We sell site equipment to small building firms and to people building their own house. They need an electric concrete mixer with a tipping drum that one person can move, fill and empty.

1. Batch: 130 kg of wet concrete, about 55 L. The drum holds at least 105 L to the brim.
2. Mixing: an even mix within 3 minutes, and a working life of 1,000 mixing hours.
3. Supply: a 230 V, 50 Hz, 16 A site socket. The mixer must not restart by itself after a power cut. Electrical housing to IP44.
4. Emptying: the user tips the turning drum to either side, into a barrow, with no more than 200 N at the hand. The drum can be held at angles no more than 15 degrees apart.
5. Filling: by shovel. The rim of the mouth stands no higher than 1,450 mm at any tilt.
6. Moving: one person takes it, empty, over rough ground and through a 900 mm doorway. Mass no more than 70 kg.
7. Standing: it stays upright on level ground with a full batch at any tilt.
8. Surroundings: rain, cement slurry, daily hosing and outdoor storage. Mixing parts can be replaced with hand tools.
9. Volume and cost: 20,000 a year, at a works cost of no more than 140 euro.
10. Maker: a sheet-metal and welding works with its own turning shop. It cannot cut gears larger than 200 mm, and assembly is done by semi-skilled people with hand tools and simple presses.

The designer's answer:

**What a full drum asks for**

The batch weighs 1,275 N. With about 28 kg of drum, the support carries some 1,550 N. The worst case is a drum lying level, because its bearings sit under the floor and the load hangs out beyond them. I keep the full batch in that sum, though a level drum soon spills most of it.

To lift the mix, I take its centre as 100 mm to one side of the drum's axis: 1,275 N × 0.1 m = 128 Nm. The drum must also turn slowly enough for the mix to fall off the wall.

**Bringing 2,800 rpm down to a falling mix**

A 550 W motor gives 1.9 Nm. A ribbed belt reduces its speed 7.8 times, and a 10-tooth pinion on a 114-tooth ring reduces it another 11.4 times. The drum turns at 2,800 / 89 = 31.5 rpm. The pull at its wall is then 0.29 g, so the mix falls. The drum gets about 166 Nm, or 141 Nm if 15% is lost.

The alternative is a closed gearbox under the drum. A last gear of 50 mm radius would carry 166 / 0.05 = 3.3 kN at its teeth. The ring works at 285 mm radius and carries 584 N. That allows coarse cast teeth, and the works cannot cut a ring of this size anyway. The cost aim settles it: the ring is sand cast in iron, module 5, and its teeth stay as cast. Backlash of 2 mm and 2.25 mm at the tips take up the errors.

**Tipping the drum without moving the motor**

A motor on the yoke would swing with the drum, add to the tipping effort and flex its cord. I keep it on the stand. The pinion shaft runs through the hollow left trunnion, on the tilt axis, so the pinion stays in mesh at every tilt.

The shaft runs in two sealed 6002 bearings. Tooth force and belt pull put up to (620 × 94.5 + 260 × 37) / 42 = 1.6 kN on the one nearer the pinion. At 360 rpm its life is (5.6 / 1.62)³ million turns, about 1,900 hours.

**Holding a drum from below**

The yoke is one 45 × 2.5 mm tube bent to a U. A fixed spindle stands in its middle and carries two sealed 6206 bearings, 50 mm apart. With 1,550 N at the tilt axis, the upper bearing takes 1,550 × 267 / 50 = 8.3 kN, against a static rating of about 11 kN. The ring's teeth can add 3.4 kN when the drum is tipped to one side, 11.7 kN in all, so the bearing relies on a level drum having spilled most of its batch. A stiff one may not: that load must be worked out, or the bearings set further apart. If the stub carried all the bending, its 24.2 mm relief would see 448 Nm / 1,391 mm³ = 322 MPa, or 454 MPa with the teeth's 183 Nm. S355 would yield, so the spindle is quenched and tempered 42CrMo4, good for at least 650 MPa.

One flat floor would have to take this moment in bending. Instead the floor rises to the top of the bearing cup, and a 2 mm dish runs to its foot, about 77 mm lower. The moment becomes a push and a pull in the two sheets: 1,550 × 279 / 77 = 5.6 kN in the floor and about 4.1 kN in the dish. The floor has no hole over the bearings, so slurry cannot reach them from inside.

Shims of 1 mm under the spindle, none to six, set the depth of mesh. An assembler can do that with a spanner. Three give 9 mm of engagement on teeth 11.25 mm high.

**A drum that can be pressed and opened**

At 20,000 a year, drawing dies pay. The bowl is drawn from 2 mm steel and the upper shell from 1.5 mm, which saves mass where the load is lower. Six screws and a foam gasket join them at the flange, and the same screws hold the ring gear. The cylindrical part holds about 104 L and the cone with its neck 17 L; less the corners, that makes 119 L.

Two pressed blades, each folded to a V, lift the mix and push it toward floor and mouth. They are bolted, so they can be replaced.

**Tilt axis, stand and wheels**

The lip swings on a radius of 409 mm. With the tilt axis at 894 mm it clears the cross tube by about 10 mm and rises to 1,303 mm. A higher axis would help a tall barrow but make shovelling harder.

The uprights and the leg are 40 × 50 × 2 mm box tube. Wheels 226 mm across stand on an 800 mm axle, and a flat foot stands under the leg. The wheel support and leg bolt to the uprights, with welded sleeves that keep the bolts from crushing the tube.

**One hand for lock and tilt**

The handwheel rocks on a cross bolt. A spring presses its lug into one of 36 slots in a fixed disc, which gives steps of 10 degrees. The spring's 208 N acts 20 mm from the bolt, so releasing starts at 208 × 20 / 257 = 16 N at the rim. The user pulls, turns and lets go without changing grip. A geared tilt would be lighter to turn, but needs another pair of gears.

**Electrics in the wet**

A polypropylene cover holds motor, belt and wiring, with its air slots underneath. An air guide inside keeps inlet and outlet apart, and its shelf stands between the outlet slots and the motor. A no-volt switch drops out in a power cut. Its coil is fed through the motor's thermal protector, so a hot motor does not restart either.

The belt is tightened by sliding the motor bracket in slots. An idler would add cost.

**Making and assembly**

Frame tubes are sawn, drilled and welded in jigs. Bearing seats in cup and drive trunnion are bored after welding, because weld heat moves them. The large pulley is die cast, and cover, air guide and wheel centres are injection moulded. Motor, bearings, belt, switch and fasteners are bought.

1. Weld and coat the frame, leg, wheel support, yoke and handwheel. Fit the wheels and bolt the stand together.
2. Fit the pinned shaft and its bearings in the yoke, slide on the pivot blocks, and lower the yoke into the uprights.
3. Fit disc, spring and handwheel, then back plate, pulleys, motor, belt, wiring and cover. The small pulley is pressed on with the far end of the motor's shaft on an anvil, so that the motor's bearings take no load.
4. Press the spindle and its bearings into the cup, close the drum round its blades, mount it and shim the mesh.

**Check against the brief**

- **Batch and volume:** met for volume, 119 L to the brim. Turning a full batch is to be tested, as 141 Nm is only a tenth above an assumed 128 Nm.
- **Mixing in 3 minutes:** to be tested.
- **1,000 hours:** met by reckoning for the bearings of pinion shaft and drum, with about 1,900 hours at the pinion and (19.5 / 8.3)³ million turns, or 6,900 hours, at the drum; with the teeth's push at its worst, about 2,400 hours are left there. The pinion shaft's relief sees 620 × 49 / 293 = 104 MPa of bending at each turn, and its fatigue at that notch is still to be worked out. Motor, belt and teeth are to be tested.
- **Supply and restart:** met, with 550 W at the motor's shaft, so an estimated 0.9 kW drawn, against 230 × 16 = 3,680 W, and a no-volt switch that stays off after a cut.
- **IP44:** missed. The air slots are 4 mm wide and the first digit allows 1 mm. Finer slots would cake with cement. The motor must be a closed one to IP44, with capacitor, switch tags and wire ends in boxes as tight, so that the slots open only onto belt and fan. This costs more and needs a deeper cover. Water is to be tested.
- **200 N at the hand:** missed with stiff mixes. At the 257 mm rim, 200 N balances the batch only while its centre is within 40 mm of the tilt axis, measured sideways. A mix that lags by 30 degrees is estimated at 290 to 335 N. A wheel large enough would hang down in front of the lifting handle. So the tilt must be geared after all, at 3 to 1: 335 / 3 = 112 N, which leaves room for friction and a stiffer mix. The one-hand lock then has to be worked out again.
- **Holding steps:** met as modelled, 10 degrees. The lock has an estimated 3 degrees of play. Once the tilt is geared, the steps must be checked again at the drum.
- **Mouth height:** met, 1,303 mm at most.
- **Doorway:** met, 800 mm.
- **Mass:** estimated at 60 kg as modelled, to be weighed with the tilt gears and the closed motor. Handling on rough ground is to be tested.
- **Standing:** met at rest. The tipping line runs 215 mm from the drum's middle, and the batch's centre could move about 310 mm sideways before the mixer tips; the 335 N above puts it 68 mm out. A hard pull on the handwheel is to be tested.
- **Weather:** to be tested. The axle's ends are open and need plugs.
- **Hand tools:** met. The blades come off with screws and nuts.
- **Maker:** met for the gears, with a pinion 64 mm across and a cast ring. Assembly by semi-skilled people is to be tried.
- **Cost:** not costed, which must be done before release, and gearing the tilt and closing the motor will add to it. The as-cast ring, the open gear and the sliding motor serve it.

Other weak spots remain. The belt wraps its small pulley by only 110 degrees, so its tension matters and must be worked out. The ring works 242 mm above the drum's upper bearing, and play there is estimated to lift it 0.5 mm. With the drum tipped 130 degrees from upright the lip is 520 mm above the ground, so a taller barrow must stand further out and may miss the last of the mix. The buyer has yet to give its height; the mouth's limit lets the axis rise by up to 147 mm.

You will not find the tilt gears, the closed motor or its boxes in the model that follows. Both changes hold up its release: without the gears a stiff batch can overpower the user, and without the closed parts a wire can reach live ones.

design.py (build123d, millimetres) builds the pieces and their assembly, and ends with product, the parts list, where each made piece names the folder of its shop programs. Its other words: bodies: what moves as one, the first standing still; joins: how the copies of a body hold; joints: a tree, each at 0 in the pose drawn; after: joints that move first; holds_by: the pair that keeps a setting, or hand, or load; stops: copies that meet at the end of a range; couples: gears, screws, belts and cables; springs: their two ends; cables: drawn only; order: each copy with the way it comes from, and how far; show: about six seconds of the product at work; slack: loose by nature, but captive; carries: the load of its use; yearly: how many are made in a year; spec: the ratings, loads, sizes and flows of such a product. Part 1 of 3:

FILE: design.py
"""Electric concrete mixer, 125 L, with ring gear drive and a locking handwheel."""
from math import acos, asin, cos, hypot, pi, radians, sin, sqrt, tan

from build123d import *


# Stand
UPRIGHT_X, AXIS_Z = 356, 894  # the uprights' middles; the tilt axis
BOX_W, BOX_D, BOX_WALL, BOX_R = 40, 50, 2, 4  # tube of the uprights and the leg
UPRIGHT_LOW, UPRIGHT_TOP = 385, AXIS_Z - 31
SOCKET_BOLTS_Z, BACK_BOLT_Z, PIVOT_BOLT_Z = (464, 402), 418, AXIS_Z - 43  # two bolts through a socket's cheeks, one through its back
INNER_X, OUTER_X = UPRIGHT_X - BOX_W / 2, UPRIGHT_X + BOX_W / 2
CROSS_D, CROSS_WALL, CROSS_Z = 40, 2, 454
GUSSET_T, GUSSET_IN, GUSSET_OUT, GUSSET_LAND = 3, 46, 130, 3
SOCKET_T, SOCKET_IN, SOCKET_LOW, SOCKET_TOP = 3, BOX_D + 0.6, 325, 490
SOCKET_Y = SOCKET_IN / 2 + SOCKET_T
CRUSH_D, CRUSH_WALL, CRUSH_HOLE = 12, 1.5, 12.1  # sleeves carry the bolts' clamp through the hollow tubes
FOOT_W, FOOT_L, FOOT_T, FOOT_SHIFT, NOTCH_R, NOTCH_DEEP = 90, 196, 4, 5, 28, 15
DRAIN_D = 16  # wash water leaves the leg through the foot
HANDLE_D, HANDLE_WALL, HANDLE_L, HANDLE_Z = 20, 1.5, 380, 468
GRIP_D, GRIP_L, GRIP_END, GRIP_TIGHT = 27, 110, 3, 1
AXLE_D, AXLE_WALL, AXLE_L, AXLE_X, AXLE_EDGE, WHEEL_Y = 25, 2.5, 800, -400, 0.8, 360
WHEEL_R, TYRE_W, TYRE_EDGE = 113, 50, 10
TYRE_TIGHT, BEAD_R = 1, 1.2  # the tyre is stretched over a bead
CENTRE_R, CENTRE_W, CENTRE_WALL, HUB_D, HUB_L, HUB_BORE, WHEEL_RIBS, RIB_REACH = 89, 42, 3.5, 34, 50, 25.7, 6, 64
AXLE_WASHER_T, SPLIT_PIN_HOLE, SPLIT_PIN_Y = 2, 5, 30
STRUT_D, STRUT_WALL, STRUT_ANGLE, STRUT_TOP_Z = 32, 2, 43, 356
STRUT_DROP = hypot(AXLE_X + UPRIGHT_X, STRUT_TOP_Z - WHEEL_R)
STRUT_L = STRUT_DROP / sin(radians(STRUT_ANGLE))
M4_CLEAR, M6_CLEAR, M8_CLEAR = 4.5, 6.6, 9

# Pivot blocks, about the tilt axis
BUSH_D, POST_W, POST_D, POST_TOP, POST_LOW = 55, 35, 45, -19, -95  # the post in the upright
BUSH_BORE, BUSH_LAND, BUSH_RELIEF = 40.3, 14, 41.8  # a short, greased land lets the trunnion lean by 1.2 degrees
SPIGOT_D, SPIGOT_L, SPIGOT_HOLE = 50, 3, 50.4  # the bush's end fills the hole in the back plate and in the disc
FLANGE_T, FLANGE_BOLT_Y, FLANGE_LOW, FLANGE_TOP = 4, 42, -12, 39
TRUNNION_D, TRUNNION_END, PEG_D, THRUST_D = 40, OUTER_X + 9, 35, 45  # a shouldered peg is welded in the yoke
END_PLAY, END_FLOAT = 0.2, 1.5  # collar and circlip locate the yoke in the drive's bush; the other end floats

# Circlips: groove diameter, groove width, thickness, lug height, width, gap, plier hole (DIN 471 and DIN 472)
CLIP_30, CLIP_40 = (28.6, 1.6, 1.5, 5, 3.5, 4.2, 2), (37.5, 1.85, 1.75, 6, 4.4, 5.6, 2.5)
CLIP_32, CLIP_62 = (33.7, 1.3, 1.2, 5.4, 3.2, 6.6, 2.5), (65, 2.15, 2, 7.3, 5.5, 8.1, 2.5)
# Ball bearings: bore, outside, width, diameter between the rings
B6002, B6206 = (15, 32, 9, 20.4), (30, 62, 16, 40.4)
# The ring that turns is pressed, the one that stands slides: shafts k5 and g6, bores N7 and H7
SEAT_OVER, SEAT_UNDER, BORE_UNDER, BORE_OVER, RELIEF_W, RELIEF_DEEP = 0.01, 0.015, 0.02, 0.01, 2, 0.3

# Yoke and drum: z from the tilt axis, radii from the drum's axis
DRUM_X, LEAN = 13, 5  # the drum is locked in the first slot from upright
YOKE_D, YOKE_WALL, YOKE_OUT, YOKE_DROP, YOKE_BEND, YOKE_TOP, YOKE_FLAT = 45, 2.5, 318, 317, 170, 31, 78
YOKE_IN, YOKE_HOLE, BOSS_HOLE = YOKE_OUT - 2 * YOKE_WALL, PEG_D + 0.1, 35.1
TRUNNION_START = YOKE_IN - 7
BOSS_D, BOSS_COLLAR_D, BOSS_BORE, BOSS_TOP, BOSS_L, END_WASHER_T = 35, 40, 25, -292, 56, 6
SHIM_T, SHIMS = 1, 3  # none to six are fitted, to set the depth of mesh
STUB_D, STUB_L, COLLAR_D, COLLAR_L, SPACER_L, SPINDLE_TIP, SPINDLE_TAP, SPINDLE_DRILL = 24.8, 55, 38, 14, 34, 5, 27, 32
SPINDLE_Z = BOSS_TOP + SHIMS * SHIM_T
SEAT_LOW = SPINDLE_Z + COLLAR_L
SEAT_TOP = SEAT_LOW + 2 * B6206[2] + SPACER_L
DRUM_R, BOWL_T, BOWL_CORNER, SHELL_T = 263, 2, 95, 1.5
# The floor rises to the cup's top and a dish runs to its foot: the two cones bear the tilted batch without bending
FLOOR_APEX, FLOOR_ANGLE, DOME_R, VALLEY_R, DISH_R, DISH_T, DISH_VENT_D, DISH_VENT_R = -284, 10, 48, 166, 183, 2, 5, 60
FLOOR_SLOPE = tan(radians(FLOOR_ANGLE))
GASKET_T, GASKET_GAP, GASKET_IN, STOP_D = 2.5, 1.6, 269.5, 12  # closed-cell foam, squeezed by a third down to washers M6
CUP_D, CUP_LOW, CUP_TOP, CUP_POCKET, CUP_HOLE, CUP_SPACER_BORE = 70, -286, -202, 54, 70.1, 55
JOINT_Z, JOINT_SCREW_R, JOINT_SCREWS, FLANGE_R, SKIRT_R, SKIRT_LOW = 48, 284, 6, 293, 300, 38
SHELL_Z = JOINT_Z + BOWL_T + GASKET_GAP
KNEE_Z, CONE_ANGLE, MOUTH_R = 250, 40, 175
LIP_D, LIP_Z, LIP_CURL = 12, 360.5, 305
NECK_Z = KNEE_Z + (DRUM_R - SHELL_T - MOUTH_R) / tan(radians(CONE_ANGLE))
# Sheet sections as (radius, height, bend radius)
BOWL_LINE = [(0, CUP_TOP, 0), (DOME_R, CUP_TOP, 12), *[(r, FLOOR_APEX + r * FLOOR_SLOPE, bend) for r, bend in ((VALLEY_R, 20), (DRUM_R, BOWL_CORNER))],
             (DRUM_R, JOINT_Z, 6), (FLANGE_R, JOINT_Z, 0)]
DISH_LINE = [(r, FLOOR_APEX + r * FLOOR_SLOPE, 0) for r in (CUP_D / 2 - 2, DISH_R)]
SHELL_LINE = [(SKIRT_R - SHELL_T, SKIRT_LOW, 0), (SKIRT_R - SHELL_T, SHELL_Z, 7), (DRUM_R - SHELL_T, SHELL_Z, 7.5), (DRUM_R - SHELL_T, KNEE_Z, 90), (MOUTH_R, NECK_Z, 7.5),
              (MOUTH_R, LIP_Z, 0)]
BLADE_TURNS, BLADE_LOW_Z, BLADE_UP_CONE = (10, 190), -120, 48
BLADE_T, BLADE_Y, BLADE_PITCH, TAB_W, TAB_L = 3, 28, 20, 60, 42
FOLD_IN, FOLD_OUT, BLADE_TIPS = 160, 228, ([(-46, -100), (-96, -100)], [(-56, 30)])  # the tips' corners from their bolts
PAD_D, PAD_H, BONDED_T = 20, 2.5, 1  # a pad embossed in each tab, a bonded seal under each head
PAD_SAG = PAD_D**2 / 8 / (DRUM_R - BOWL_T)
WINDOW_IN, WINDOW_L, WINDOW_W = 50, 100, 26
# Each blade bolt: its point on the inside wall (radius, height) and the wall's lean
BLADE_SEATS = [(DRUM_R - BOWL_T, BLADE_LOW_Z, 0), (DRUM_R - SHELL_T - BLADE_UP_CONE * sin(radians(CONE_ANGLE)), KNEE_Z + BLADE_UP_CONE * cos(radians(CONE_ANGLE)), CONE_ANGLE)]

# Gears
MODULE, PRESSURE, PINION_TEETH, PINION_SHIFT, RING_TEETH, BACKLASH = 5, 20, 10, 0.4, 114, 2
PINION_W, PINION_BORE, PINION_PIN, PIN_L, ROOT_R = 20, 20, 5, 40, 2.1
PINION_TIP, PINION_ROOT = (MODULE * (PINION_TEETH / 2 + k + PINION_SHIFT) for k in (1, -1.25))
PINION_PITCH, RING_R = MODULE * PINION_TEETH / 2, MODULE * RING_TEETH / 2
PINION_BASE = PINION_PITCH * cos(radians(PRESSURE))
TIP_CLEAR = 2.25  # with the backlash, room for the drum's run-out and the yoke's sag
RING_TIP, RING_ROOT = PINION_ROOT + TIP_CLEAR, PINION_TIP + TIP_CLEAR
RING_IN, RING_OUT, RING_FACE, RING_FILLET, RING_DRILL, RING_TAP = 275.5, 294, 16, 1.5, 15, 13  # the joint screws' M6 holes
DRUM_TURN = 180 - 72.5 * 360 / RING_TEETH  # a tooth gap stands over the pinion
GUARD_T, GUARD_HALF, GUARD_SIDE, GUARD_LENGTHS = 1.5, 39, 70, (45, 5, 45, 44)  # cheek, top and cheek end 5 mm from the drum, the bottom 3
GUARD_GAP, GUARD_OUTSIDE = 3, 5  # round the ring gear; wider outside it, where the loaded yoke leans toward the drum

# Drive: z from the back plate's inside into the housing, y up from the tilt axis
PLATE_T = 2.5
PLATE_X = -OUTER_X - PLATE_T
PINION_Z = PLATE_X - DRUM_X + RING_R - PINION_W / 2
TRUNNION_Z, TRUNNION_BORE = PLATE_X - DRUM_X + TRUNNION_START, 25
BEARING_Z, SLEEVE_D, SLEEVE_L, SLEEVE_PLAY = -58.5, 20, 33, 0.3
BEARING_END = BEARING_Z + 2 * B6002[2] + SLEEVE_L
BELT_Z, MOTOR_Y = 25, -156
PULLEY_D, PULLEY_W, PULLEY_WALL, PULLEY_WEB, PULLEY_HUB_D, PULLEY_HUB_L, PULLEY_BORE = 200, 26, 3.5, 3, 27, 32, 15
PULLEY_WINDOWS, PULLEY_WINDOW_D, PULLEY_WINDOW_R = 6, 44, 64
PULLEY_SEAT, SHAFT_TAP, SHAFT_DRILL = 14.98, 17, 20
KEY_W, KEY_L, KEY_FLOOR, KEY_ROOF = 5, 25, 4.5, 9.8  # parallel key DIN 6885 A, and its ways from the axis
PULLEY_Z, SHAFT_END = BELT_Z - PULLEY_HUB_L / 2, BELT_Z + PULLEY_HUB_L / 2 - 0.5
RIBS, RIB_PITCH, RIB_H, GROOVE_DEEP, GROOVE_FLOOR, GROOVE_ANGLE, BELT_BACK = 8, 2.34, 1.8, 2.1, 0.5, 40, 1.5  # belt section PJ, ISO 9982
SMALL_D, SMALL_L, SMALL_BORE = 24, 26, 13.97
MOTOR_SHAFT_D, MOTOR_SHAFT_L = 14, 30  # plain shaft end of IEC frame 71
BRACKET_T, MOTOR_Z, BRACKET_IN, BRACKET_HALF, BRACKET_LOW, BRACKET_TOP = 2.5, 44, 62, 100, -45, 55
BRACKET_BOLTS, BELT_TAKE_UP = [(x, y) for x in (-83, 83) for y in (-25, 35)], 14
MOTOR_SPIGOT, MOTOR_BOLT_R, MOTOR_D, MOTOR_L, CAPACITOR_Y = 70, 42.5, 120, 135, 92  # motor face IEC B14 C105
FAN_D, FAN_EYE, FAN_L = 116, 80, 21
STRAP_Y, STRAP_BOLT_X, STRAP_L, STRAP_W, STRAP_T = -228, 30, 96, 40, 5
GLAND_AT, EARTH_AT, STUD_D, STUD_L = (-75, -222), (0, -214), 4, 16
CORD_D, CORD_OUT, CORD_BEND, PLUG_DROP = 8, 28, 32, 120  # the cord leaves the gland straight, and bends down on four times its size
LEAD_CLIP_AT, LEAD_CLIP_D, LEAD_CLIP_T, LEAD_CLIP_REACH = (-BRACKET_IN - BRACKET_T, 5, 17), 6, 1.2, 11  # on the bracket's side
COVER_WALL, COVER_DRAFT, RIM_H, RIM_HALF, RIM_TOP, RIM_LOW, RIM_SHOULDER = 3, 2, 22, 120, 140, -256, 40
CROWN_CENTRE = (-158, -15)  # of the arc over the cover's top, as (y, z)
# Half width, crown radius, depth at the knee and at the bottom, bottom edge, radius of the side edges
COVER_BODY, COVER_BAND = (111, 277, 222, 245, -238, 24), (50, 293, 234, 258, -214, 8)
COVER_GAP, COVER_SEAL_T, COVER_SEAL_W, COVER_PAD_D = 1, 1.5, 12, 6  # pads on the bosses stop the foam's squeeze at a third
COVER_SCREW_IN = 6  # the screws come from behind the plate
COVER_SCREWS = [(s * x, y) for s in (-1, 1) for x, y in ((64, RIM_TOP - COVER_SCREW_IN), (RIM_HALF - COVER_SCREW_IN, 30), (RIM_HALF - COVER_SCREW_IN, -150), (55, RIM_LOW + COVER_SCREW_IN))]
SWITCH_Y, SWITCH_Z, SWITCH_CUT, SWITCH_SCREW, BUTTON_Y, BUTTON_TRAVEL = -30, 110, (60, 44), 37, 14, 3
SWITCH_X, SWITCH_FRAME, SWITCH_BOSS_D, SWITCH_PILOT_L = -118, 3, 10, 11  # screwed to a raised frame from outside, once the cover is on
# Air comes in under the far end, passes the guide's eye, the fan and the motor, and leaves under the guide's shelf
VENTS = [(x, z + 8 * k) for x in (-38, 38) for z in (84, 166) for k in range(5)]
VENT_W, VENT_L = 4, 68
GUIDE_T, GUIDE_GAP, GUIDE_Z, GUIDE_TOP, GUIDE_R, GUIDE_DRAFT = 2, 0.4, 140, 204, 69, 1.5
GUIDE_SCREWS, GUIDE_BOSS_L = [(x, MOTOR_Y) for x in (-62, 62)], 30
SHELF_Y, SHELF_W, SHELF_L, SHELF_T = -229, 194, 78, 3

# Tilt lock: x from the handwheel's cross bolt, z up from the tilt axis
ROCK_X, ROCK_ANGLE, ROCK_HOLE, BAR_HOLE, NOSE_D, NOSE_END = 442, 6, 10.2, 10.4, 30, 31
DISC_T, DISC_R, DISC_DEEP, DISC_SLOTS, SLOT_R, SLOT_L, SLOT_W, SLOT_CORNER = 3, 118, 42, 36, 104, 12, 9, 1.5
DISC_LINE = [(SPIGOT_HOLE / 2, 0, 0), (60, 0, 12), (84, DISC_DEEP, 9), (DISC_R, DISC_DEEP, 0)]
WHEEL_RIM_R, WHEEL_RIM_D, WHEEL_RIM_WALL, WHEEL_RIM_X = 257, 25, 1.2, 21.5
DISC_FACE = OUTER_X + DISC_DEEP + DISC_T - ROCK_X
BAR_T, BAR_IN, BAR_BACK, BAR_EDGE = 2.5, 31, 33.5, 10
BAR_HALF = sqrt((WHEEL_RIM_R - WHEEL_RIM_D / 2) ** 2 - (BAR_IN / 2 + BAR_T) ** 2)
BAR_END, BAR_TIP, BAR_TIP_W = 247, 253, 22  # the cheeks are coped to the rim, and the back runs on to it
HEEL_Z, HEEL_R = 92, 12  # the crossbar's deep cheeks end in heels; the lower ones stop the rocking on the disc
BAR_DEEP = (DISC_FACE + HEEL_R + HEEL_Z * sin(radians(ROCK_ANGLE))) / cos(radians(ROCK_ANGLE)) - HEEL_R
SHOULDER_D, SHOULDER_L = 10, 40  # shoulder screw ISO 7379
LUG_T, TONGUE_W, TONGUE_L = 6, 8, 7
SPRING_X, SPRING_Z, SPRING_D, SPRING_WIRE, SPRING_L, SPRING_FREE, SPRING_COILS = 20, 9, 17, 2.5, 44, 57, 8
SPRING_POCKET, SEAT_D, SEAT_T, SEAT_SPIGOT, SEAT_SPIGOT_L, SEAT_PIT, SEAT_PIT_D = 18, 18, 5, 11.5, 8, 2, 6.4
PRELOAD_D, PRELOAD_L = 6, 60

UP = (Align.CENTER, Align.CENTER, Align.MIN)
DOWN = (Align.CENTER, Align.CENTER, Align.MAX)
X, Y, Z = Vector(1, 0, 0), Vector(0, 1, 0), Vector(0, 0, 1)


def at(origin, z_dir=Z, x_dir=None):
    return Plane(origin=origin, x_dir=x_dir, z_dir=z_dir).location


def sheet_section(line, t):
    """A sheet of thickness t on the left of a line of (u, v, bend radius)."""
    with BuildSketch() as section:
        with BuildLine():
            FilletPolyline([p[:2] for p in line], radius=[p[2] for p in line[1:-1]])
            offset(amount=abs(t), side=Side.LEFT if t > 0 else Side.RIGHT)
        make_face()
    return section.sketch


def turned(*outline):
    """A round piece from its (radius, z) outline."""
    with BuildPart() as piece:
        with BuildSketch(Plane.XZ):
            Polygon(*outline, align=None)
        revolve(axis=Axis.Z)
    return piece.part


def ring(outside, bore, length):
    return turned((bore / 2, 0), (outside / 2, 0), (outside / 2, length), (bore / 2, length))


def hoop(r, d, wall):
    with BuildPart() as tube:
        Torus(r, d / 2)
        Torus(r, d / 2 - wall, mode=Mode.SUBTRACT)
    return tube.part


def groove(r, floor, z, width):
    """The four corners of a groove in an outline that rises along z."""
    return (r, z), (floor / 2, z), (floor / 2, z + width), (r, z + width)


def box_tube(w, d, wall, r, low, top):
    with BuildPart() as tube:
        with BuildSketch(Plane.XY.offset(low)):
            RectangleRounded(w, d, r)
            RectangleRounded(w - 2 * wall, d - 2 * wall, r - wall, mode=Mode.SUBTRACT)
        extrude(amount=top - low)
    return tube.part


def tab(t, width, length):
    """A tab that leaves a sheet (z = 0 to t) toward +x and is bent up."""
    with BuildPart() as bent:
        with BuildSketch(Plane.XZ):
            add(sheet_section([(-t, 0, 0), (2 * t, 0, 2 * t), (2 * t, 2 * t + length, 0)], t))
        extrude(amount=width / 2, both=True)
        fillet(bent.edges().filter_by(Axis.X).group_by(Axis.Z)[-1], 2 * t)
    return bent.part


def drilled(d, depth, tap, tap_depth):
    """A blind hole, tapped or reamed, from z = 0 down."""
    return turned((0, 0), (tap / 2, 0), (tap / 2, -tap_depth), (d / 2, -tap_depth), (d / 2, -depth), (0, -depth - 0.3 * d))


# ---- Stand

SOCKET_HOLES = [*[at((0, 0, z), Y) for z in SOCKET_BOLTS_Z], at((0, 0, BACK_BOLT_Z), X)]


def make_upright():
    with BuildPart() as upright:
        add(box_tube(BOX_W, BOX_D, BOX_WALL, BOX_R, UPRIGHT_LOW, UPRIGHT_TOP))
        with Locations(*SOCKET_HOLES):
            Hole(CRUSH_HOLE / 2)
        with Locations(at((0, 0, PIVOT_BOLT_Z), Y)):
            Hole(M8_CLEAR / 2)
    return upright.part


def make_upright_sleeve():
    return ring(CRUSH_D, CRUSH_D - 2 * CRUSH_WALL, BOX_D)


def make_socket_sleeve():
    return ring(CRUSH_D, CRUSH_D - 2 * CRUSH_WALL, BOX_W)


def make_cross_tube():
    return ring(CROSS_D, CROSS_D - 2 * CROSS_WALL, 2 * INNER_X)


def make_gusset():
    with BuildPart() as gusset:
        with BuildSketch() as flat:
            Polygon((GUSSET_IN, 0), (GUSSET_OUT, 0), (GUSSET_OUT, GUSSET_LAND), (GUSSET_LAND, GUSSET_OUT), (0, GUSSET_OUT), (0, GUSSET_IN), align=None)
            fillet(flat.vertices(), GUSSET_T / 2)
        extrude(amount=GUSSET_T)
    return gusset.part


def make_socket():
    """The channel that takes an upright's lower end; its back is at +x."""
    half, back = SOCKET_IN / 2, BOX_W / 2
    with BuildPart() as socket:
        with BuildSketch(Plane.XY.offset(SOCKET_LOW)):
            add(sheet_section([(-back, half, 0), (back, half, SOCKET_T), (back, -half, SOCKET_T), (-back, -half, 0)], SOCKET_T))
        extrude(amount=SOCKET_TOP - SOCKET_LOW)
        fillet(socket.edges().filter_by(Axis.Y).group_by(Axis.X)[0], 4)
        with Locations(*SOCKET_HOLES):
            Hole(M8_CLEAR / 2)
    return socket.part


def make_leg():
    return box_tube(BOX_W, BOX_D, BOX_WALL, BOX_R, FOOT_T, UPRIGHT_LOW)


def make_foot():
    with BuildPart() as foot:
        with BuildSketch() as flat:
            Rectangle(FOOT_W, FOOT_L)
            with Locations((NOTCH_DEEP - NOTCH_R - FOOT_W / 2, 0)):
                Circle(NOTCH_R, mode=Mode.SUBTRACT)
            fillet(flat.vertices().filter_by(lambda v: abs(v.Y) > 1), FOOT_T)
            with Locations((-FOOT_SHIFT, 0)):
                Circle(DRAIN_D / 2, mode=Mode.SUBTRACT)
        extrude(amount=FOOT_T)
    return foot.part


def make_handle():
    return ring(HANDLE_D, HANDLE_D - 2 * HANDLE_WALL, HANDLE_L)


def make_grip():
    with BuildPart() as grip:
        Cylinder(GRIP_D / 2, GRIP_L, align=UP)
        fillet(grip.edges().sort_by(Axis.Z)[-1], 4)
        Cylinder((HANDLE_D - GRIP_TIGHT) / 2, GRIP_L - GRIP_END, align=UP, mode=Mode.SUBTRACT)
    return grip.part


STRUT_ACROSS = Vector(sin(radians(STRUT_ANGLE)), 0, cos(radians(STRUT_ANGLE)))  # the axle's direction in a strut

def make_strut():
    """From the socket at z = 0 to the axle's middle, mitred at both ends and notched for the axle."""
    with BuildPart() as strut:
        with Locations((0, 0, -STRUT_D)):
            add(ring(STRUT_D, STRUT_D - 2 * STRUT_WALL, STRUT_L + 2 * STRUT_D))
        split(bisect_by=Plane((0, 0, 0), z_dir=STRUT_ACROSS))
        split(bisect_by=Plane((0, 0, STRUT_L), z_dir=STRUT_ACROSS.cross(-Y)))
        with Locations(at((0, 0, STRUT_L), STRUT_ACROSS, Y)):
            Hole(AXLE_D / 2)
    return strut.part


SPLIT_PINS_Y = [side * (WHEEL_Y + way * SPLIT_PIN_Y) for side in (-1, 1) for way in (-1, 1)]

def make_axle():
    with BuildPart() as axle:
        with Locations((0, 0, -AXLE_L / 2)):
            add(ring(AXLE_D, AXLE_D - 2 * AXLE_WALL, AXLE_L))
        chamfer(axle.edges().filter_by(GeomType.CIRCLE).group_by(SortBy.RADIUS)[-1], AXLE_EDGE)
        with Locations(*[at((0, 0, z), X) for z in SPLIT_PINS_Y]):
            Hole(SPLIT_PIN_HOLE / 2)
    return axle.part


def make_wheel_centre():
    web, hub, rim, lean = CENTRE_WALL / 2, HUB_L / 2, CENTRE_W / 2, 0.25
    with BuildPart() as centre:
        with BuildSketch(Plane.XZ) as section:
            Polygon((HUB_BORE / 2, 0), (CENTRE_R, 0), (CENTRE_R - lean, rim), (CENTRE_R - CENTRE_WALL + lean, rim), (CENTRE_R - CENTRE_WALL, web),
                    (HUB_D / 2, web), (HUB_D / 2 - 2 * lean, hub), (HUB_BORE / 2 + lean, hub), align=None)
            fillet(section.vertices().group_by(Axis.Y)[1], CENTRE_WALL / 4)
        revolve(axis=Axis.Z)
        with BuildSketch():
            with PolarLocations((RIB_REACH + HUB_D / 2) / 2 - 1, WHEEL_RIBS):
                Rectangle(RIB_REACH - HUB_D / 2 + 2, 3)
        ribs = extrude(amount=hub, taper=1, mode=Mode.PRIVATE)
        add(ribs & turned((0, 0), (RIB_REACH - 1, 0), (RIB_REACH - 2, web + 3), (HUB_D / 2 - 1, hub - 3), (0, hub - 3)))
        mirror(about=Plane.XY)
        Torus(CENTRE_R - 0.2, BEAD_R)
    return centre.part


def make_tyre():
    bore = CENTRE_R - TYRE_TIGHT
    with BuildPart() as tyre:
        with BuildSketch(Plane.XZ) as section:
            Polygon((bore, -CENTRE_W / 2), (CENTRE_R + 6, -TYRE_W / 2), (WHEEL_R, -TYRE_W / 2), (WHEEL_R, TYRE_W / 2), (CENTRE_R + 6, TYRE_W / 2), (bore, CENTRE_W / 2), align=None)
            fillet(section.vertices().group_by(Axis.X)[-1], TYRE_EDGE)
            with Locations((bore + 0.1, 0)):
                Circle(BEAD_R, mode=Mode.SUBTRACT)
        revolve(axis=Axis.Z)
    return tyre.part


# ---- Pivot blocks

BUSH_OUT = [(SPIGOT_D / 2, BOX_W + SPIGOT_L), (SPIGOT_D / 2, BOX_W), (BUSH_D / 2, BOX_W), (BUSH_D / 2, 0)]
BUSH_IN = [(BUSH_RELIEF / 2, BOX_W + SPIGOT_L), (BUSH_RELIEF / 2, BUSH_LAND + 2), (BUSH_BORE / 2, BUSH_LAND), (BUSH_BORE / 2, 0)]
NIPPLE = at((BUSH_D / 2, 0, BUSH_LAND / 2), X, Z)


def make_pivot_bush():
    """The land lies toward the drum, under the grease nipple."""
    with BuildPart() as bush:
        add(turned(*BUSH_OUT, *BUSH_IN[::-1]))
        with Locations(NIPPLE):
            Hole(3, BUSH_D / 2)  # M6
    return bush.part


def make_pivot_post():
    with BuildPart() as post:
        add(box_tube(POST_W, POST_D, BOX_WALL, BOX_R, POST_LOW, POST_TOP))
        with Locations(at((0, 0, 0), X)):
            Hole(BUSH_D / 2)
        with Locations(at((0, 0, PIVOT_BOLT_Z - AXIS_Z), Y)):
            Hole(CRUSH_HOLE / 2)
    return post.part


def make_post_sleeve():
    return ring(CRUSH_D, CRUSH_D - 2 * CRUSH_WALL, POST_D)


def make_pivot_flange():
    """A saddle on the bush; it carries the locking disc at one end and the motor unit at the other."""
    half = FLANGE_BOLT_Y - FLANGE_LOW
    with BuildPart() as flange:
        with BuildSketch() as flat:
            Polygon((-half, FLANGE_LOW), (half, FLANGE_LOW), (half, -FLANGE_LOW), (BUSH_D / 3, FLANGE_TOP), (-BUSH_D / 3, FLANGE_TOP), (-half, -FLANGE_LOW), align=None)
            fillet(flat.vertices(), 8)
            with Locations((0, -BUSH_D / 2)):
                SlotCenterToCenter(BUSH_D, BUSH_D + 0.1, rotation=90, mode=Mode.SUBTRACT)
            fillet(flat.vertices().group_by(Axis.Y)[0].filter_by(lambda v: abs(v.X) < BUSH_D * 0.6), FLANGE_T / 2)
            with Locations((-FLANGE_BOLT_Y, 0), (FLANGE_BOLT_Y, 0)):
                Circle(M8_CLEAR / 2, mode=Mode.SUBTRACT)
        extrude(amount=FLANGE_T)
    return flange.part


# ---- Yoke

def make_yoke():
    """A U of tube; both ends are pressed flat toward the outside and take the trunnions."""
    arm, round_at = YOKE_OUT - YOKE_D / 2, YOKE_TOP - YOKE_FLAT - 1.2 * YOKE_D
    width, flat_x = pi * (YOKE_D - YOKE_WALL) / 2 + YOKE_WALL, YOKE_OUT - YOKE_WALL
    with BuildPart() as yoke:
        with BuildLine(Plane.XZ) as path:
            FilletPolyline((arm, round_at), (arm, -YOKE_DROP), (0, -YOKE_DROP), radius=YOKE_BEND)
        with BuildSketch(Plane(origin=(arm, 0, round_at))):
            Circle(YOKE_D / 2)
            Circle(YOKE_D / 2 - YOKE_WALL, mode=Mode.SUBTRACT)
        sweep(path=path.line)
        for inset, mode in ((0, Mode.ADD), (YOKE_WALL, Mode.SUBTRACT)):
            thick, wide, d = 2 * YOKE_WALL - 2 * inset + 0.02 * bool(inset), width - 2 * inset, YOKE_D - 2 * inset
            with BuildSketch(Plane(origin=(arm, 0, round_at))):
                SlotOverall(d + 0.01, d, rotation=90)
            with BuildSketch(Plane(origin=(flat_x, 0, YOKE_TOP - YOKE_FLAT))):
                SlotOverall(wide, thick, rotation=90)
            loft(ruled=True, mode=mode)
        with BuildSketch(Plane(origin=(flat_x, 0, YOKE_TOP - YOKE_FLAT))):
            SlotOverall(width, 2 * YOKE_WALL, rotation=90)
        extrude(amount=YOKE_FLAT)
        mirror(about=Plane.YZ)
        with Locations(at((0, 0, 0), X)):
            Hole(YOKE_HOLE / 2)
        Hole(BOSS_HOLE / 2)
    return yoke.part


BOSS_SHOULDER = -YOKE_DROP - YOKE_D / 2 - BOSS_TOP
BOSS_OUT = [(BOSS_D / 2, 0), (BOSS_D / 2, BOSS_SHOULDER), (BOSS_COLLAR_D / 2, BOSS_SHOULDER), (BOSS_COLLAR_D / 2, -BOSS_L)]
BOSS_IN = [(BOSS_BORE / 2 + 0.5, 0), (BOSS_BORE / 2, -0.5), (BOSS_BORE / 2, -BOSS_L)]


def make_spindle_boss():
    """Its collar lies under the yoke's tube and sets its height."""
    return turned(*BOSS_OUT, *BOSS_IN[::-1])


TRUNNION_TIP = PLATE_X + TRUNNION_END
PEG_L, THRUST_Z = YOKE_OUT - TRUNNION_START, -PLATE_T - BOX_W - END_PLAY
TRUNNION_GROOVE, HOUSING_GROOVE, HOUSING_R = SPIGOT_L + END_PLAY - PLATE_T, BEARING_END + END_PLAY, (B6002[1] + BORE_OVER) / 2
DRIVE_TRUNNION_OUT = [(PEG_D / 2, TRUNNION_Z), (PEG_D / 2, TRUNNION_Z + PEG_L), (THRUST_D / 2, TRUNNION_Z + PEG_L), (THRUST_D / 2, THRUST_Z),
                      (TRUNNION_D / 2, THRUST_Z), (TRUNNION_D / 2, TRUNNION_TIP - 1), (TRUNNION_D / 2 - 1, TRUNNION_TIP)]
DRIVE_TRUNNION_IN = [(TRUNNION_BORE / 2, BEARING_Z), (HOUSING_R, BEARING_Z), (HOUSING_R, TRUNNION_TIP - 0.5), (HOUSING_R + 0.5, TRUNNION_TIP)]


def make_drive_trunnion():
    """Hollow: two bearings 6002 carry the pinion shaft on the tilt axis."""
    with BuildPart() as trunnion:
        add(turned((TRUNNION_BORE / 2, TRUNNION_Z), *DRIVE_TRUNNION_OUT, *DRIVE_TRUNNION_IN[::-1]))
        with Locations((0, 0, TRUNNION_GROOVE)):
            add(ring(BUSH_D, *CLIP_40[:2]), mode=Mode.SUBTRACT)
        with Locations((0, 0, HOUSING_GROOVE)):
            Cylinder(CLIP_32[0] / 2, CLIP_32[1], align=UP, mode=Mode.SUBTRACT)
    return trunnion.part


TILT_START, TILT_END, TILT_GROOVE = DRUM_X + TRUNNION_START - ROCK_X, TRUNNION_END + END_FLOAT - ROCK_X, OUTER_X + SPIGOT_L + END_FLOAT - ROCK_X
TILT_TRUNNION_OUT = [(PEG_D / 2, TILT_START), (PEG_D / 2, TILT_START + PEG_L), (TRUNNION_D / 2, TILT_START + PEG_L), (TRUNNION_D / 2, TILT_END - 1),
                     (TRUNNION_D / 2 - 1, TILT_END), (NOSE_D / 2, TILT_END), (NOSE_D / 2, NOSE_END)]


def make_tilt_trunnion():
    """Its nose takes the handwheel's cross bolt at z = 0, and the spring in a pocket toward +x."""
    with BuildPart() as trunnion:
        add(turned((0, TILT_START), *TILT_TRUNNION_OUT, (0, NOSE_END)))
        with Locations((0, 0, TILT_GROOVE)):
            add(ring(BUSH_D, *CLIP_40[:2]), mode=Mode.SUBTRACT)
        with Locations(at((0, 0, 0), Y)):
            Hole(ROCK_HOLE / 2)
        with Locations(at((SPRING_Z, 0, SPRING_X), X)):
            Cylinder(SPRING_POCKET / 2, NOSE_D, align=UP, mode=Mode.SUBTRACT)
    return trunnion.part


def make_pinion_guard():
    """A box round the pinion, y up and z toward the drum; the ring gear runs through a notch in each cheek."""
    near, far = (YOKE_IN - sqrt(r**2 - GUARD_HALF**2) for r in (RING_OUT + GUARD_OUTSIDE, RING_IN - GUARD_GAP))
    with BuildPart() as guard:
        with BuildSketch():
            RectangleRounded(2 * GUARD_HALF, 2 * GUARD_HALF, GUARD_T)
            Circle(PEG_D / 2 + 4, mode=Mode.SUBTRACT)
        extrude(amount=GUARD_T)
        for side, length in zip(PolarLocations(GUARD_HALF, 4).locations, GUARD_LENGTHS):
            add(side * tab(GUARD_T, GUARD_SIDE, length))
        with BuildSketch(Plane.YZ), Locations((RING_TIP - GUARD_GAP, near)):
            RectangleRounded(GUARD_SIDE, far - near, GUARD_GAP, align=Align.MIN)
        extrude(amount=GUARD_SIDE, both=True, mode=Mode.SUBTRACT)
        fillet(guard.edges(Select.LAST).filter_by(Axis.X).group_by(Axis.Y)[-1], GUARD_T)
    return guard.part


# ---- Drum

SEAT_R = (B6206[0] - SEAT_UNDER) / 2
SPINDLE_LOWER = [(STUB_D / 2 - 1, SPINDLE_Z - STUB_L), (STUB_D / 2, SPINDLE_Z - STUB_L + 1), (STUB_D / 2, SPINDLE_Z), (COLLAR_D / 2, SPINDLE_Z)]
SPINDLE_UPPER = [(COLLAR_D / 2, SPINDLE_Z), (COLLAR_D / 2, SEAT_LOW), (SEAT_R, SEAT_LOW), (SEAT_R, SEAT_TOP + SPINDLE_TIP - 1), (SEAT_R - 0.6, SEAT_TOP + SPINDLE_TIP)]


def make_spindle():
    """Carries two bearings 6206; an M12 bolt draws it down into the yoke's boss."""
    with BuildPart() as spindle:
        add(turned((0, SPINDLE_Z - STUB_L), *SPINDLE_LOWER, *SPINDLE_UPPER[1:], (0, SEAT_TOP + SPINDLE_TIP)))
        for z, floor, width in ((SEAT_TOP, *CLIP_30[:2]), (SEAT_LOW, B6206[0] - 2 * RELIEF_DEEP, RELIEF_W), (SPINDLE_Z - RELIEF_W, STUB_D - 2 * RELIEF_DEEP, RELIEF_W)):
            with Locations((0, 0, z)):
                add(ring(COLLAR_D + 2, floor, width), mode=Mode.SUBTRACT)
        with Locations(at((0, 0, SPINDLE_Z - STUB_L), -Z)):
            add(drilled(10.2, SPINDLE_DRILL, 12, SPINDLE_TAP), mode=Mode.SUBTRACT)
    return spindle.part


def make_drum_spacer():
    return ring(COLLAR_D, B6206[0] + SLEEVE_PLAY, SPACER_L)


CUP_SEAT_R, CUP_RELIEF = (B6206[1] - BORE_UNDER) / 2, B6206[1] + 2 * RELIEF_DEEP
CUP_BORE = [(CUP_RELIEF / 2, CUP_LOW), (CUP_RELIEF / 2, SEAT_LOW - 1), (CUP_SEAT_R, SEAT_LOW - 1), (CUP_SEAT_R, SEAT_TOP), (CUP_POCKET / 2, SEAT_TOP)]
CUP_GROOVES = [(SEAT_LOW - CLIP_62[1], *CLIP_62[:2]), (SEAT_LOW + B6206[2], CUP_RELIEF, SPACER_L)]  # for the circlip; between the seats


def make_bearing_cup():
    """A tube with two seats for bearings 6206, welded under the bowl's floor and in the dish."""
    with BuildPart() as cup:
        add(turned(*CUP_BORE, (CUP_POCKET / 2, CUP_TOP), (CUP_D / 2, CUP_TOP), (CUP_D / 2, CUP_LOW)))
        for z, floor, width in CUP_GROOVES:
            with Locations((0, 0, z)):
                Cylinder(floor / 2, width, align=UP, mode=Mode.SUBTRACT)
    return cup.part


def make_cup_spacer():
    """Takes the press's force from one outer ring to the other."""
    return ring(B6206[1] - SLEEVE_PLAY, CUP_SPACER_BORE, SPACER_L)


def make_hub_dish():
    with BuildPart() as dish:
        with BuildSketch(Plane.XZ):
            Polygon(*[(r, z) for r, z, _ in DISH_LINE], *[(r, z - DISH_T / cos(radians(FLOOR_ANGLE))) for r, z, _ in DISH_LINE[::-1]], align=None)
        revolve(axis=Axis.Z)
        Hole(CUP_HOLE / 2)
        with Locations((DISH_VENT_R, 0)):
            Hole(DISH_VENT_D / 2)
    return dish.part


JOINT_HOLES = PolarLocations(JOINT_SCREW_R, JOINT_SCREWS).locations


def make_drum_gasket():
    with BuildPart() as gasket:
        add(ring(2 * FLANGE_R, 2 * GASKET_IN, GASKET_T))
        with Locations(*JOINT_HOLES):
            Hole(STOP_D / 2 + 0.2)
    return gasket.part


# Where each blade bolt meets the inside wall; z points outward.
BLADE_BOLTS = [[Rot(Z=turn) * at((r, 0, z), (cos(radians(lean)), 0, sin(radians(lean))), Y) for turn in BLADE_TURNS] for r, z, lean in BLADE_SEATS]


def make_bowl():
    with BuildPart() as bowl:
        with BuildSketch(Plane.XZ):
            add(sheet_section(BOWL_LINE, BOWL_T))
        revolve(axis=Axis.Z)
        with Locations(*JOINT_HOLES):
            Hole(M6_CLEAR / 2)
        with Locations(*BLADE_BOLTS[0]):
            Cylinder(M8_CLEAR / 2, 10, mode=Mode.SUBTRACT)
    return bowl.part


def make_shell(neck=0):
    """The mouth is curled outward; before that it has a straight neck."""
    with BuildPart() as shell:
        with BuildSketch(Plane.XZ):
            add(sheet_section([*SHELL_LINE[:-1], (MOUTH_R, LIP_Z + neck, 0)], -SHELL_T))
            if not neck:
                with BuildLine():
                    CenterArc((MOUTH_R + LIP_D / 2, LIP_Z), (LIP_D - SHELL_T) / 2, 180, -LIP_CURL)
                trace(line_width=SHELL_T)
        revolve(axis=Axis.Z)
        with Locations(*JOINT_HOLES):
            Hole(M6_CLEAR / 2)
        with Locations(*BLADE_BOLTS[1]):
            Cylinder(M8_CLEAR / 2, 10, mode=Mode.SUBTRACT)
    return shell.part


# The planes of a blade's two legs, each pitched about its bolt: x along the bolt, y up the drum
BLADE_LEGS = [Plane(at((r, 0, z), -Y, X) * Rot(Z=lean) * Rot(X=s * BLADE_PITCH) * Pos(Z=-BLADE_Y)) for (r, z, lean), s in zip(BLADE_SEATS, (-1, 1))]


def make_blade(pads=True):
    """A V that drives the mix toward floor and mouth as it lifts it, with a window in each leg and a tab at each bolt."""
    root = -PAD_SAG - PAD_H - 2 * BLADE_T
    fold = BLADE_LEGS[0].offset(2 * BLADE_T).intersect(BLADE_LEGS[1].offset(2 * BLADE_T))
    ends = [fold.intersect(Plane.YZ.offset(x)) for x in (FOLD_IN, FOLD_OUT)]
    with BuildPart() as blade:
        for leg, tips, s in zip(BLADE_LEGS, BLADE_TIPS, (1, -1)):
            inner, outer = (Vector(*list(leg.to_local_coords(end))[:2]) for end in ends)
            along = (inner + outer) / 2 + X * WINDOW_IN
            with BuildSketch(leg) as flat:
                Polygon(*[inner, outer, (root, s * (TAB_W / 2 + 6)), (root, -s * (TAB_W / 2 + 6)), *tips][::-s], align=None)
                fillet(flat.vertices().sort_by(Axis.Y)[::s][:-2], 5)
                with Locations(along / 2 - X * WINDOW_IN):
                    SlotOverall(WINDOW_L, WINDOW_W, rotation=X.get_signed_angle(along, Z), mode=Mode.SUBTRACT)
            extrude(amount=BLADE_T)
            add(leg * Pos(root, 0) * tab(BLADE_T, TAB_W, TAB_L))
            for sunk, mode in ((0, Mode.ADD), (BLADE_T, Mode.SUBTRACT))[:2 * pads]:
                with Locations(leg * at((root + 2 * BLADE_T - sunk, 0, BLADE_Y), X)):
                    Cone(PAD_D / 2 + PAD_H, PAD_D / 2, PAD_H, align=UP, mode=mode)
            with Locations(leg * at((root, 0, BLADE_Y), X)):
                Cylinder(M8_CLEAR / 2, 4 * BLADE_T, align=UP, mode=Mode.SUBTRACT)
        lower, upper = (leg.z_dir for leg in BLADE_LEGS)
        revolve(blade.faces().sort_by_distance((ends[0] + ends[1]) / 2 - lower * 1.5 * BLADE_T)[0], Axis(ends[0], lower.cross(upper)), lower.get_angle(upper))
    return blade.part


def tooth_angle(r):
    """Half the angle that a tooth of the pinion fills at radius r."""
    involute = lambda r: tan(acos(PINION_BASE / r)) - acos(PINION_BASE / r)
    return (pi / 2 + 2 * PINION_SHIFT * tan(radians(PRESSURE))) / PINION_TEETH + involute(PINION_PITCH) - involute(max(r, PINION_BASE))

def make_ring_gear(holes=True):
    """A face gear with cast teeth that point down. At each radius the flank is that of the rack on which the pinion rolls there."""
    foot, half_pitch = RING_ROOT + 0.05, pi * MODULE / 2
    with BuildPart() as tooth:
        for r in (RING_IN, RING_R, RING_OUT):
            rolling = r * PINION_TEETH / RING_TEETH
            half, slope = pi * r / RING_TEETH - rolling * tooth_angle(rolling) - BACKLASH / 2, tan(acos(PINION_BASE / rolling))
            side = [(half + (z - rolling) * slope, z) for z in (RING_TIP, foot)] + [(half_pitch, foot), (half_pitch, foot + 1)]
            with BuildSketch(Plane.YZ.offset(r)) as section:
                Polygon(*side, *[(-y, z) for y, z in side[::-1]], align=None)
                fillet(section.vertices().group_by(Axis.Y)[1].sort_by(Axis.X)[1:3], RING_FILLET)
        loft()
        with BuildSketch(Plane.XZ), Locations((RING_R, foot + 1)):
            Trapezoid(RING_FACE + 1, foot + 2 - RING_TIP, 87.5, rotation=180, align=(Align.CENTER, Align.MIN))
        extrude(amount=half_pitch - 0.4, both=True, mode=Mode.INTERSECT)
    with BuildPart() as gear:
        add(turned((RING_IN + 0.4, RING_ROOT), (RING_OUT - 0.4, RING_ROOT), (RING_OUT, JOINT_Z), (RING_IN, JOINT_Z)))
        with PolarLocations(0, RING_TEETH):
            add(tooth.part)
        if holes:
            with Locations(*[place * Pos(Z=JOINT_Z) for place in JOINT_HOLES]):
                add(drilled(5, RING_DRILL, 6, RING_TAP), mode=Mode.SUBTRACT)
    return gear.part

# ---- Drive

def make_pinion():
    base, root = PINION_BASE, PINION_ROOT
    point = lambda r, side: (r * cos(tooth_angle(r)), side * r * sin(tooth_angle(r)))
    radii = [base + (PINION_TIP - base) * (k / 6) ** 1.5 for k in range(7)]
    with BuildSketch() as tooth:
        with BuildLine():
            for side in (-1, 1):
                Spline([point(r, side) for r in radii])
            Polyline(point(base, -1), point(root - 1, -1), point(root - 1, 1), point(base, 1))
            ThreePointArc(point(PINION_TIP, -1), (PINION_TIP, 0), point(PINION_TIP, 1))
        make_face()
    with BuildPart() as pinion:
        with BuildSketch() as wheel:
            Circle(root)
            with PolarLocations(0, PINION_TEETH):
                add(tooth.sketch)
            fillet(wheel.vertices().filter_by(lambda v: hypot(v.X, v.Y) < root + 0.1), ROOT_R)
        extrude(amount=PINION_W)
        Hole(PINION_BORE / 2)
        with Locations(at((0, 0, PINION_W / 2), PIN_WAY)):
            Hole(PINION_PIN / 2)
    return pinion.part


PIN_WAY = X.rotate(Axis.Z, 180 / PINION_TEETH)  # the pin lies in two tooth gaps
JOURNAL_R = (B6002[0] + SEAT_OVER) / 2
SHAFT_OUT = [(PINION_BORE / 2 - 0.01, PINION_Z), (PINION_BORE / 2 - 0.01, BEARING_Z), (JOURNAL_R, BEARING_Z), (JOURNAL_R, BEARING_END),
             (PULLEY_SEAT / 2, BEARING_END + RELIEF_W), (PULLEY_SEAT / 2, SHAFT_END - 0.5), (PULLEY_SEAT / 2 - 0.5, SHAFT_END)]
SHAFT_RELIEF, SHAFT_RELIEFS = B6002[0] - 2 * RELIEF_DEEP, [(BEARING_Z, RELIEF_W), (BEARING_Z + B6002[2] + RELIEF_W, SLEEVE_L - 2 * RELIEF_W)]
KEY = at((KEY_FLOOR, 0, BELT_Z), X, Z)


def make_key():
    with BuildPart() as key:
        with BuildSketch():
            SlotOverall(KEY_L, KEY_W)
        extrude(amount=KEY_W)
    return key.part


def make_pinion_shaft():
    """The pulley's bolt clamps hub, spacer, sleeve and both inner rings against the shoulder."""
    with BuildPart() as shaft:
        add(turned((0, PINION_Z), *SHAFT_OUT, (0, SHAFT_END)))
        for z, width in SHAFT_RELIEFS:
            with Locations((0, 0, z)):
                add(ring(COLLAR_D, SHAFT_RELIEF, width), mode=Mode.SUBTRACT)
        add(KEY * make_key(), mode=Mode.SUBTRACT)
        with Locations((0, 0, SHAFT_END)):
            add(drilled(5, SHAFT_DRILL, 6, SHAFT_TAP), mode=Mode.SUBTRACT)
        with Locations(at((0, 0, PINION_Z + PINION_W / 2), Y)):
            Hole(PINION_PIN / 2)
    return shaft.part


def make_shaft_sleeve():
    return ring(SLEEVE_D, B6002[0] + SLEEVE_PLAY, SLEEVE_L)


def make_pulley_spacer():
    return ring(SLEEVE_D, B6002[0] + SLEEVE_PLAY, PULLEY_Z - BEARING_END)


def make_large_pulley(bored=True):
    """Die cast; the belt's ribs run on a plain rim, which its draft crowns."""
    r, web, rim, hub, lean = PULLEY_D / 2, PULLEY_WEB / 2, PULLEY_W / 2, PULLEY_HUB_L / 2, 0.3
    with BuildPart() as pulley:
        with BuildSketch(Plane.XZ) as section:
            Polygon((0, 0), (r, 0), (r - lean, rim), (r - PULLEY_WALL + 2 * lean, rim), (r - PULLEY_WALL, web), (PULLEY_HUB_D / 2, web), (PULLEY_HUB_D / 2 - 2 * lean, hub), (0, hub), align=None)
            fillet(section.vertices().group_by(Axis.Y)[1], PULLEY_WEB)
        revolve(axis=Axis.Z)
        with PolarLocations(PULLEY_WINDOW_R, PULLEY_WINDOWS):
            Cone(PULLEY_WINDOW_D / 2, PULLEY_WINDOW_D / 2 + lean, 2 * web, align=UP, mode=Mode.SUBTRACT)
        mirror(about=Plane.XY)
        if bored:
            Hole(PULLEY_BORE / 2)
            Box(KEY_ROOF, KEY_W, PULLEY_HUB_L, align=(Align.MIN, Align.CENTER, Align.CENTER), mode=Mode.SUBTRACT)
    return pulley.part


RIB_PLACES = [(k - (RIBS - 1) / 2) * RIB_PITCH for k in range(RIBS)]
SMALL_Z = MOTOR_Z - MOTOR_SHAFT_L - BELT_Z  # flush with the motor shaft's end


def vee(z, depth):
    """One PJ groove or rib as (radius over the pulley's outside, z)."""
    half = lambda deep: GROOVE_FLOOR / 2 + (GROOVE_DEEP - deep) * tan(radians(GROOVE_ANGLE / 2))
    return [(0, z - half(0)), (-depth, z - half(depth)), (-depth, z + half(depth)), (0, z + half(0))]


def make_small_pulley():
    """A grooved sleeve, pressed on with the shaft's far end on an anvil, so that the motor's bearings take no load."""
    r, bore, top = SMALL_D / 2, SMALL_BORE / 2, SMALL_Z + SMALL_L
    return turned((bore, SMALL_Z), (r, SMALL_Z), *[(r + u, z) for place in RIB_PLACES for u, z in vee(place, GROOVE_DEEP)], (r, top), (bore, top))


def make_motor_bracket():
    """A hat about the motor's axis; the slots in its feet tighten the belt."""
    top, bend = MOTOR_Z - BRACKET_T, BRACKET_T
    line = [(-BRACKET_HALF, 0, 0), (-BRACKET_IN, 0, 2 * bend), (-BRACKET_IN, top, bend), (BRACKET_IN, top, bend), (BRACKET_IN, 0, 2 * bend), (BRACKET_HALF, 0, 0)]
    with BuildPart() as bracket:
        with BuildSketch(Plane.XZ):
            add(sheet_section(line, BRACKET_T))
        extrude(amount=2 * CAPACITOR_Y, both=True)
        with BuildSketch() as plan:
            with Locations((0, (BRACKET_LOW + BRACKET_TOP) / 2)):
                RectangleRounded(2 * BRACKET_HALF, BRACKET_TOP - BRACKET_LOW, 6)
            with Locations((0, BRACKET_TOP)):
                Trapezoid(100, CAPACITOR_Y + 18 - BRACKET_TOP, 60, align=(Align.CENTER, Align.MIN))
            fillet(plan.vertices().filter_by(lambda v: abs(v.X) < BRACKET_IN), 6)
            Circle(MOTOR_SPIGOT / 2 + 0.1, mode=Mode.SUBTRACT)
            with PolarLocations(MOTOR_BOLT_R, 4, 45):
                Circle(M6_CLEAR / 2, mode=Mode.SUBTRACT)
            with Locations((0, CAPACITOR_Y)):
                Circle(4.25, mode=Mode.SUBTRACT)
            with Locations(*BRACKET_BOLTS):
                SlotCenterToCenter(BELT_TAKE_UP, M8_CLEAR, rotation=90, mode=Mode.SUBTRACT)
        extrude(amount=MOTOR_Z, mode=Mode.INTERSECT)
        with Locations(at(LEAD_CLIP_AT, -X)):
            Hole(M4_CLEAR / 2, 2 * BRACKET_T)
    return bracket.part


def rim_outline(inset=0):
    half, top, low, cut = RIM_HALF - inset, RIM_TOP - inset, RIM_LOW + inset, RIM_SHOULDER - 0.586 * inset
    with BuildSketch() as outline:
        Polygon((-half, low), (half, low), (half, top - cut), (half - cut, top), (cut - half, top), (-half, top - cut), align=None)
        fillet(outline.vertices(), 20 - inset)
    return outline.sketch


def make_back_plate():
    with BuildPart() as plate:
        with BuildSketch():
            add(rim_outline())
            Circle(SPIGOT_HOLE / 2, mode=Mode.SUBTRACT)
            with Locations(*[(s * FLANGE_BOLT_Y, 0) for s in (-1, 1)], *[(s * STRAP_BOLT_X, STRAP_Y) for s in (-1, 1)], *[(x, y + MOTOR_Y) for x, y in BRACKET_BOLTS]):
                Circle(M8_CLEAR / 2, mode=Mode.SUBTRACT)
            with Locations(*COVER_SCREWS):
                Circle(M4_CLEAR / 2, mode=Mode.SUBTRACT)
            with Locations(EARTH_AT):
                Circle(STUD_D / 2, mode=Mode.SUBTRACT)
            with Locations(GLAND_AT):
                Circle(8.15, mode=Mode.SUBTRACT)  # gland M16
        extrude(amount=-PLATE_T)
    return plate.part


def make_strap():
    with BuildPart() as strap:
        with BuildSketch():
            RectangleRounded(STRAP_L, STRAP_W, 5)
            with Locations((-STRAP_BOLT_X, 0), (STRAP_BOLT_X, 0)):
                Circle(M8_CLEAR / 2, mode=Mode.SUBTRACT)
        extrude(amount=STRAP_T)
    return strap.part


COVER_LEAN = tan(radians(COVER_DRAFT))


def hood(sizes, inset):
    """The cover's body or its raised band: a crowned side view between two drafted sides."""
    half, crown, knee_z, end_z, low, edge = sizes
    half, crown, knee_z, end_z, low, start = half - inset, crown - inset, knee_z - inset, end_z - inset, low + inset, 10
    on_crown = lambda z: (CROWN_CENTRE[0] + sqrt(crown**2 - (z - CROWN_CENTRE[1]) ** 2), z)
    with BuildPart() as body:
        with BuildSketch(Plane.YZ) as side:
            with BuildLine():
                RadiusArc(on_crown(start), on_crown(knee_z), -crown)
                Polyline(on_crown(knee_z), (low, end_z), (low - (end_z - start) * COVER_LEAN, start), on_crown(start))
            make_face()
            fillet(side.vertices().sort_by(Axis.Y)[-2], 70 - inset)
            fillet(side.vertices().sort_by(Axis.Y)[-1], edge + 6 - inset)
        extrude(amount=RIM_HALF, both=True)
        with BuildSketch(Plane.XZ):
            Trapezoid(2 * half, 2 * end_z, 90 - COVER_DRAFT, align=(Align.CENTER, Align.MIN))
        extrude(amount=2 * end_z, both=True, mode=Mode.INTERSECT)
        sides = body.faces().sort_by(Axis.X)
        fillet([e for face in (sides[0], sides[-1]) for e in face.edges() if e.center().Z > start + 1], edge - inset)
    return body.part


def cover_form(inset):
    """The cover's outside, or with an inset the room in it."""
    with BuildPart() as form:
        extrude(rim_outline(inset), amount=RIM_H - inset, taper=1.5)
        add(hood(COVER_BODY, inset))
        add(hood(COVER_BAND, inset))
    return form.part


SWITCH_SEAT = Plane(origin=(SWITCH_X, SWITCH_Y, SWITCH_Z), x_dir=Y, z_dir=-X)
SWITCH_SCREWS, SWITCH_RISE = [(s * SWITCH_SCREW, 0) for s in (-1, 1)], -SWITCH_X - COVER_BODY[0] + 2 * COVER_WALL


def switch_frame():
    with BuildPart(SWITCH_SEAT) as frame:
        with BuildSketch(SWITCH_SEAT):
            RectangleRounded(*[size + 2 * SWITCH_FRAME for size in SWITCH_CUT], 2 + SWITCH_FRAME)
        extrude(amount=-SWITCH_RISE, taper=-1)
        with Locations(*SWITCH_SCREWS):
            Cone(SWITCH_BOSS_D / 2 + 0.3, SWITCH_BOSS_D / 2, SWITCH_RISE, align=DOWN)
    return frame.part


def switch_openings():
    with BuildPart(SWITCH_SEAT) as openings:
        with BuildSketch(SWITCH_SEAT):
            RectangleRounded(*SWITCH_CUT, 2)
        extrude(amount=-SWITCH_RISE - COVER_WALL, taper=1)
        with Locations(*SWITCH_SCREWS):
            Cone(1.55, 1.75, SWITCH_PILOT_L, align=DOWN)
    return openings.part


def vent_openings():
    with BuildPart() as openings:
        with BuildSketch(Plane.XZ.offset(220)):
            with Locations(*VENTS):
                SlotOverall(VENT_L, VENT_W)
        extrude(amount=30)
    return openings.part
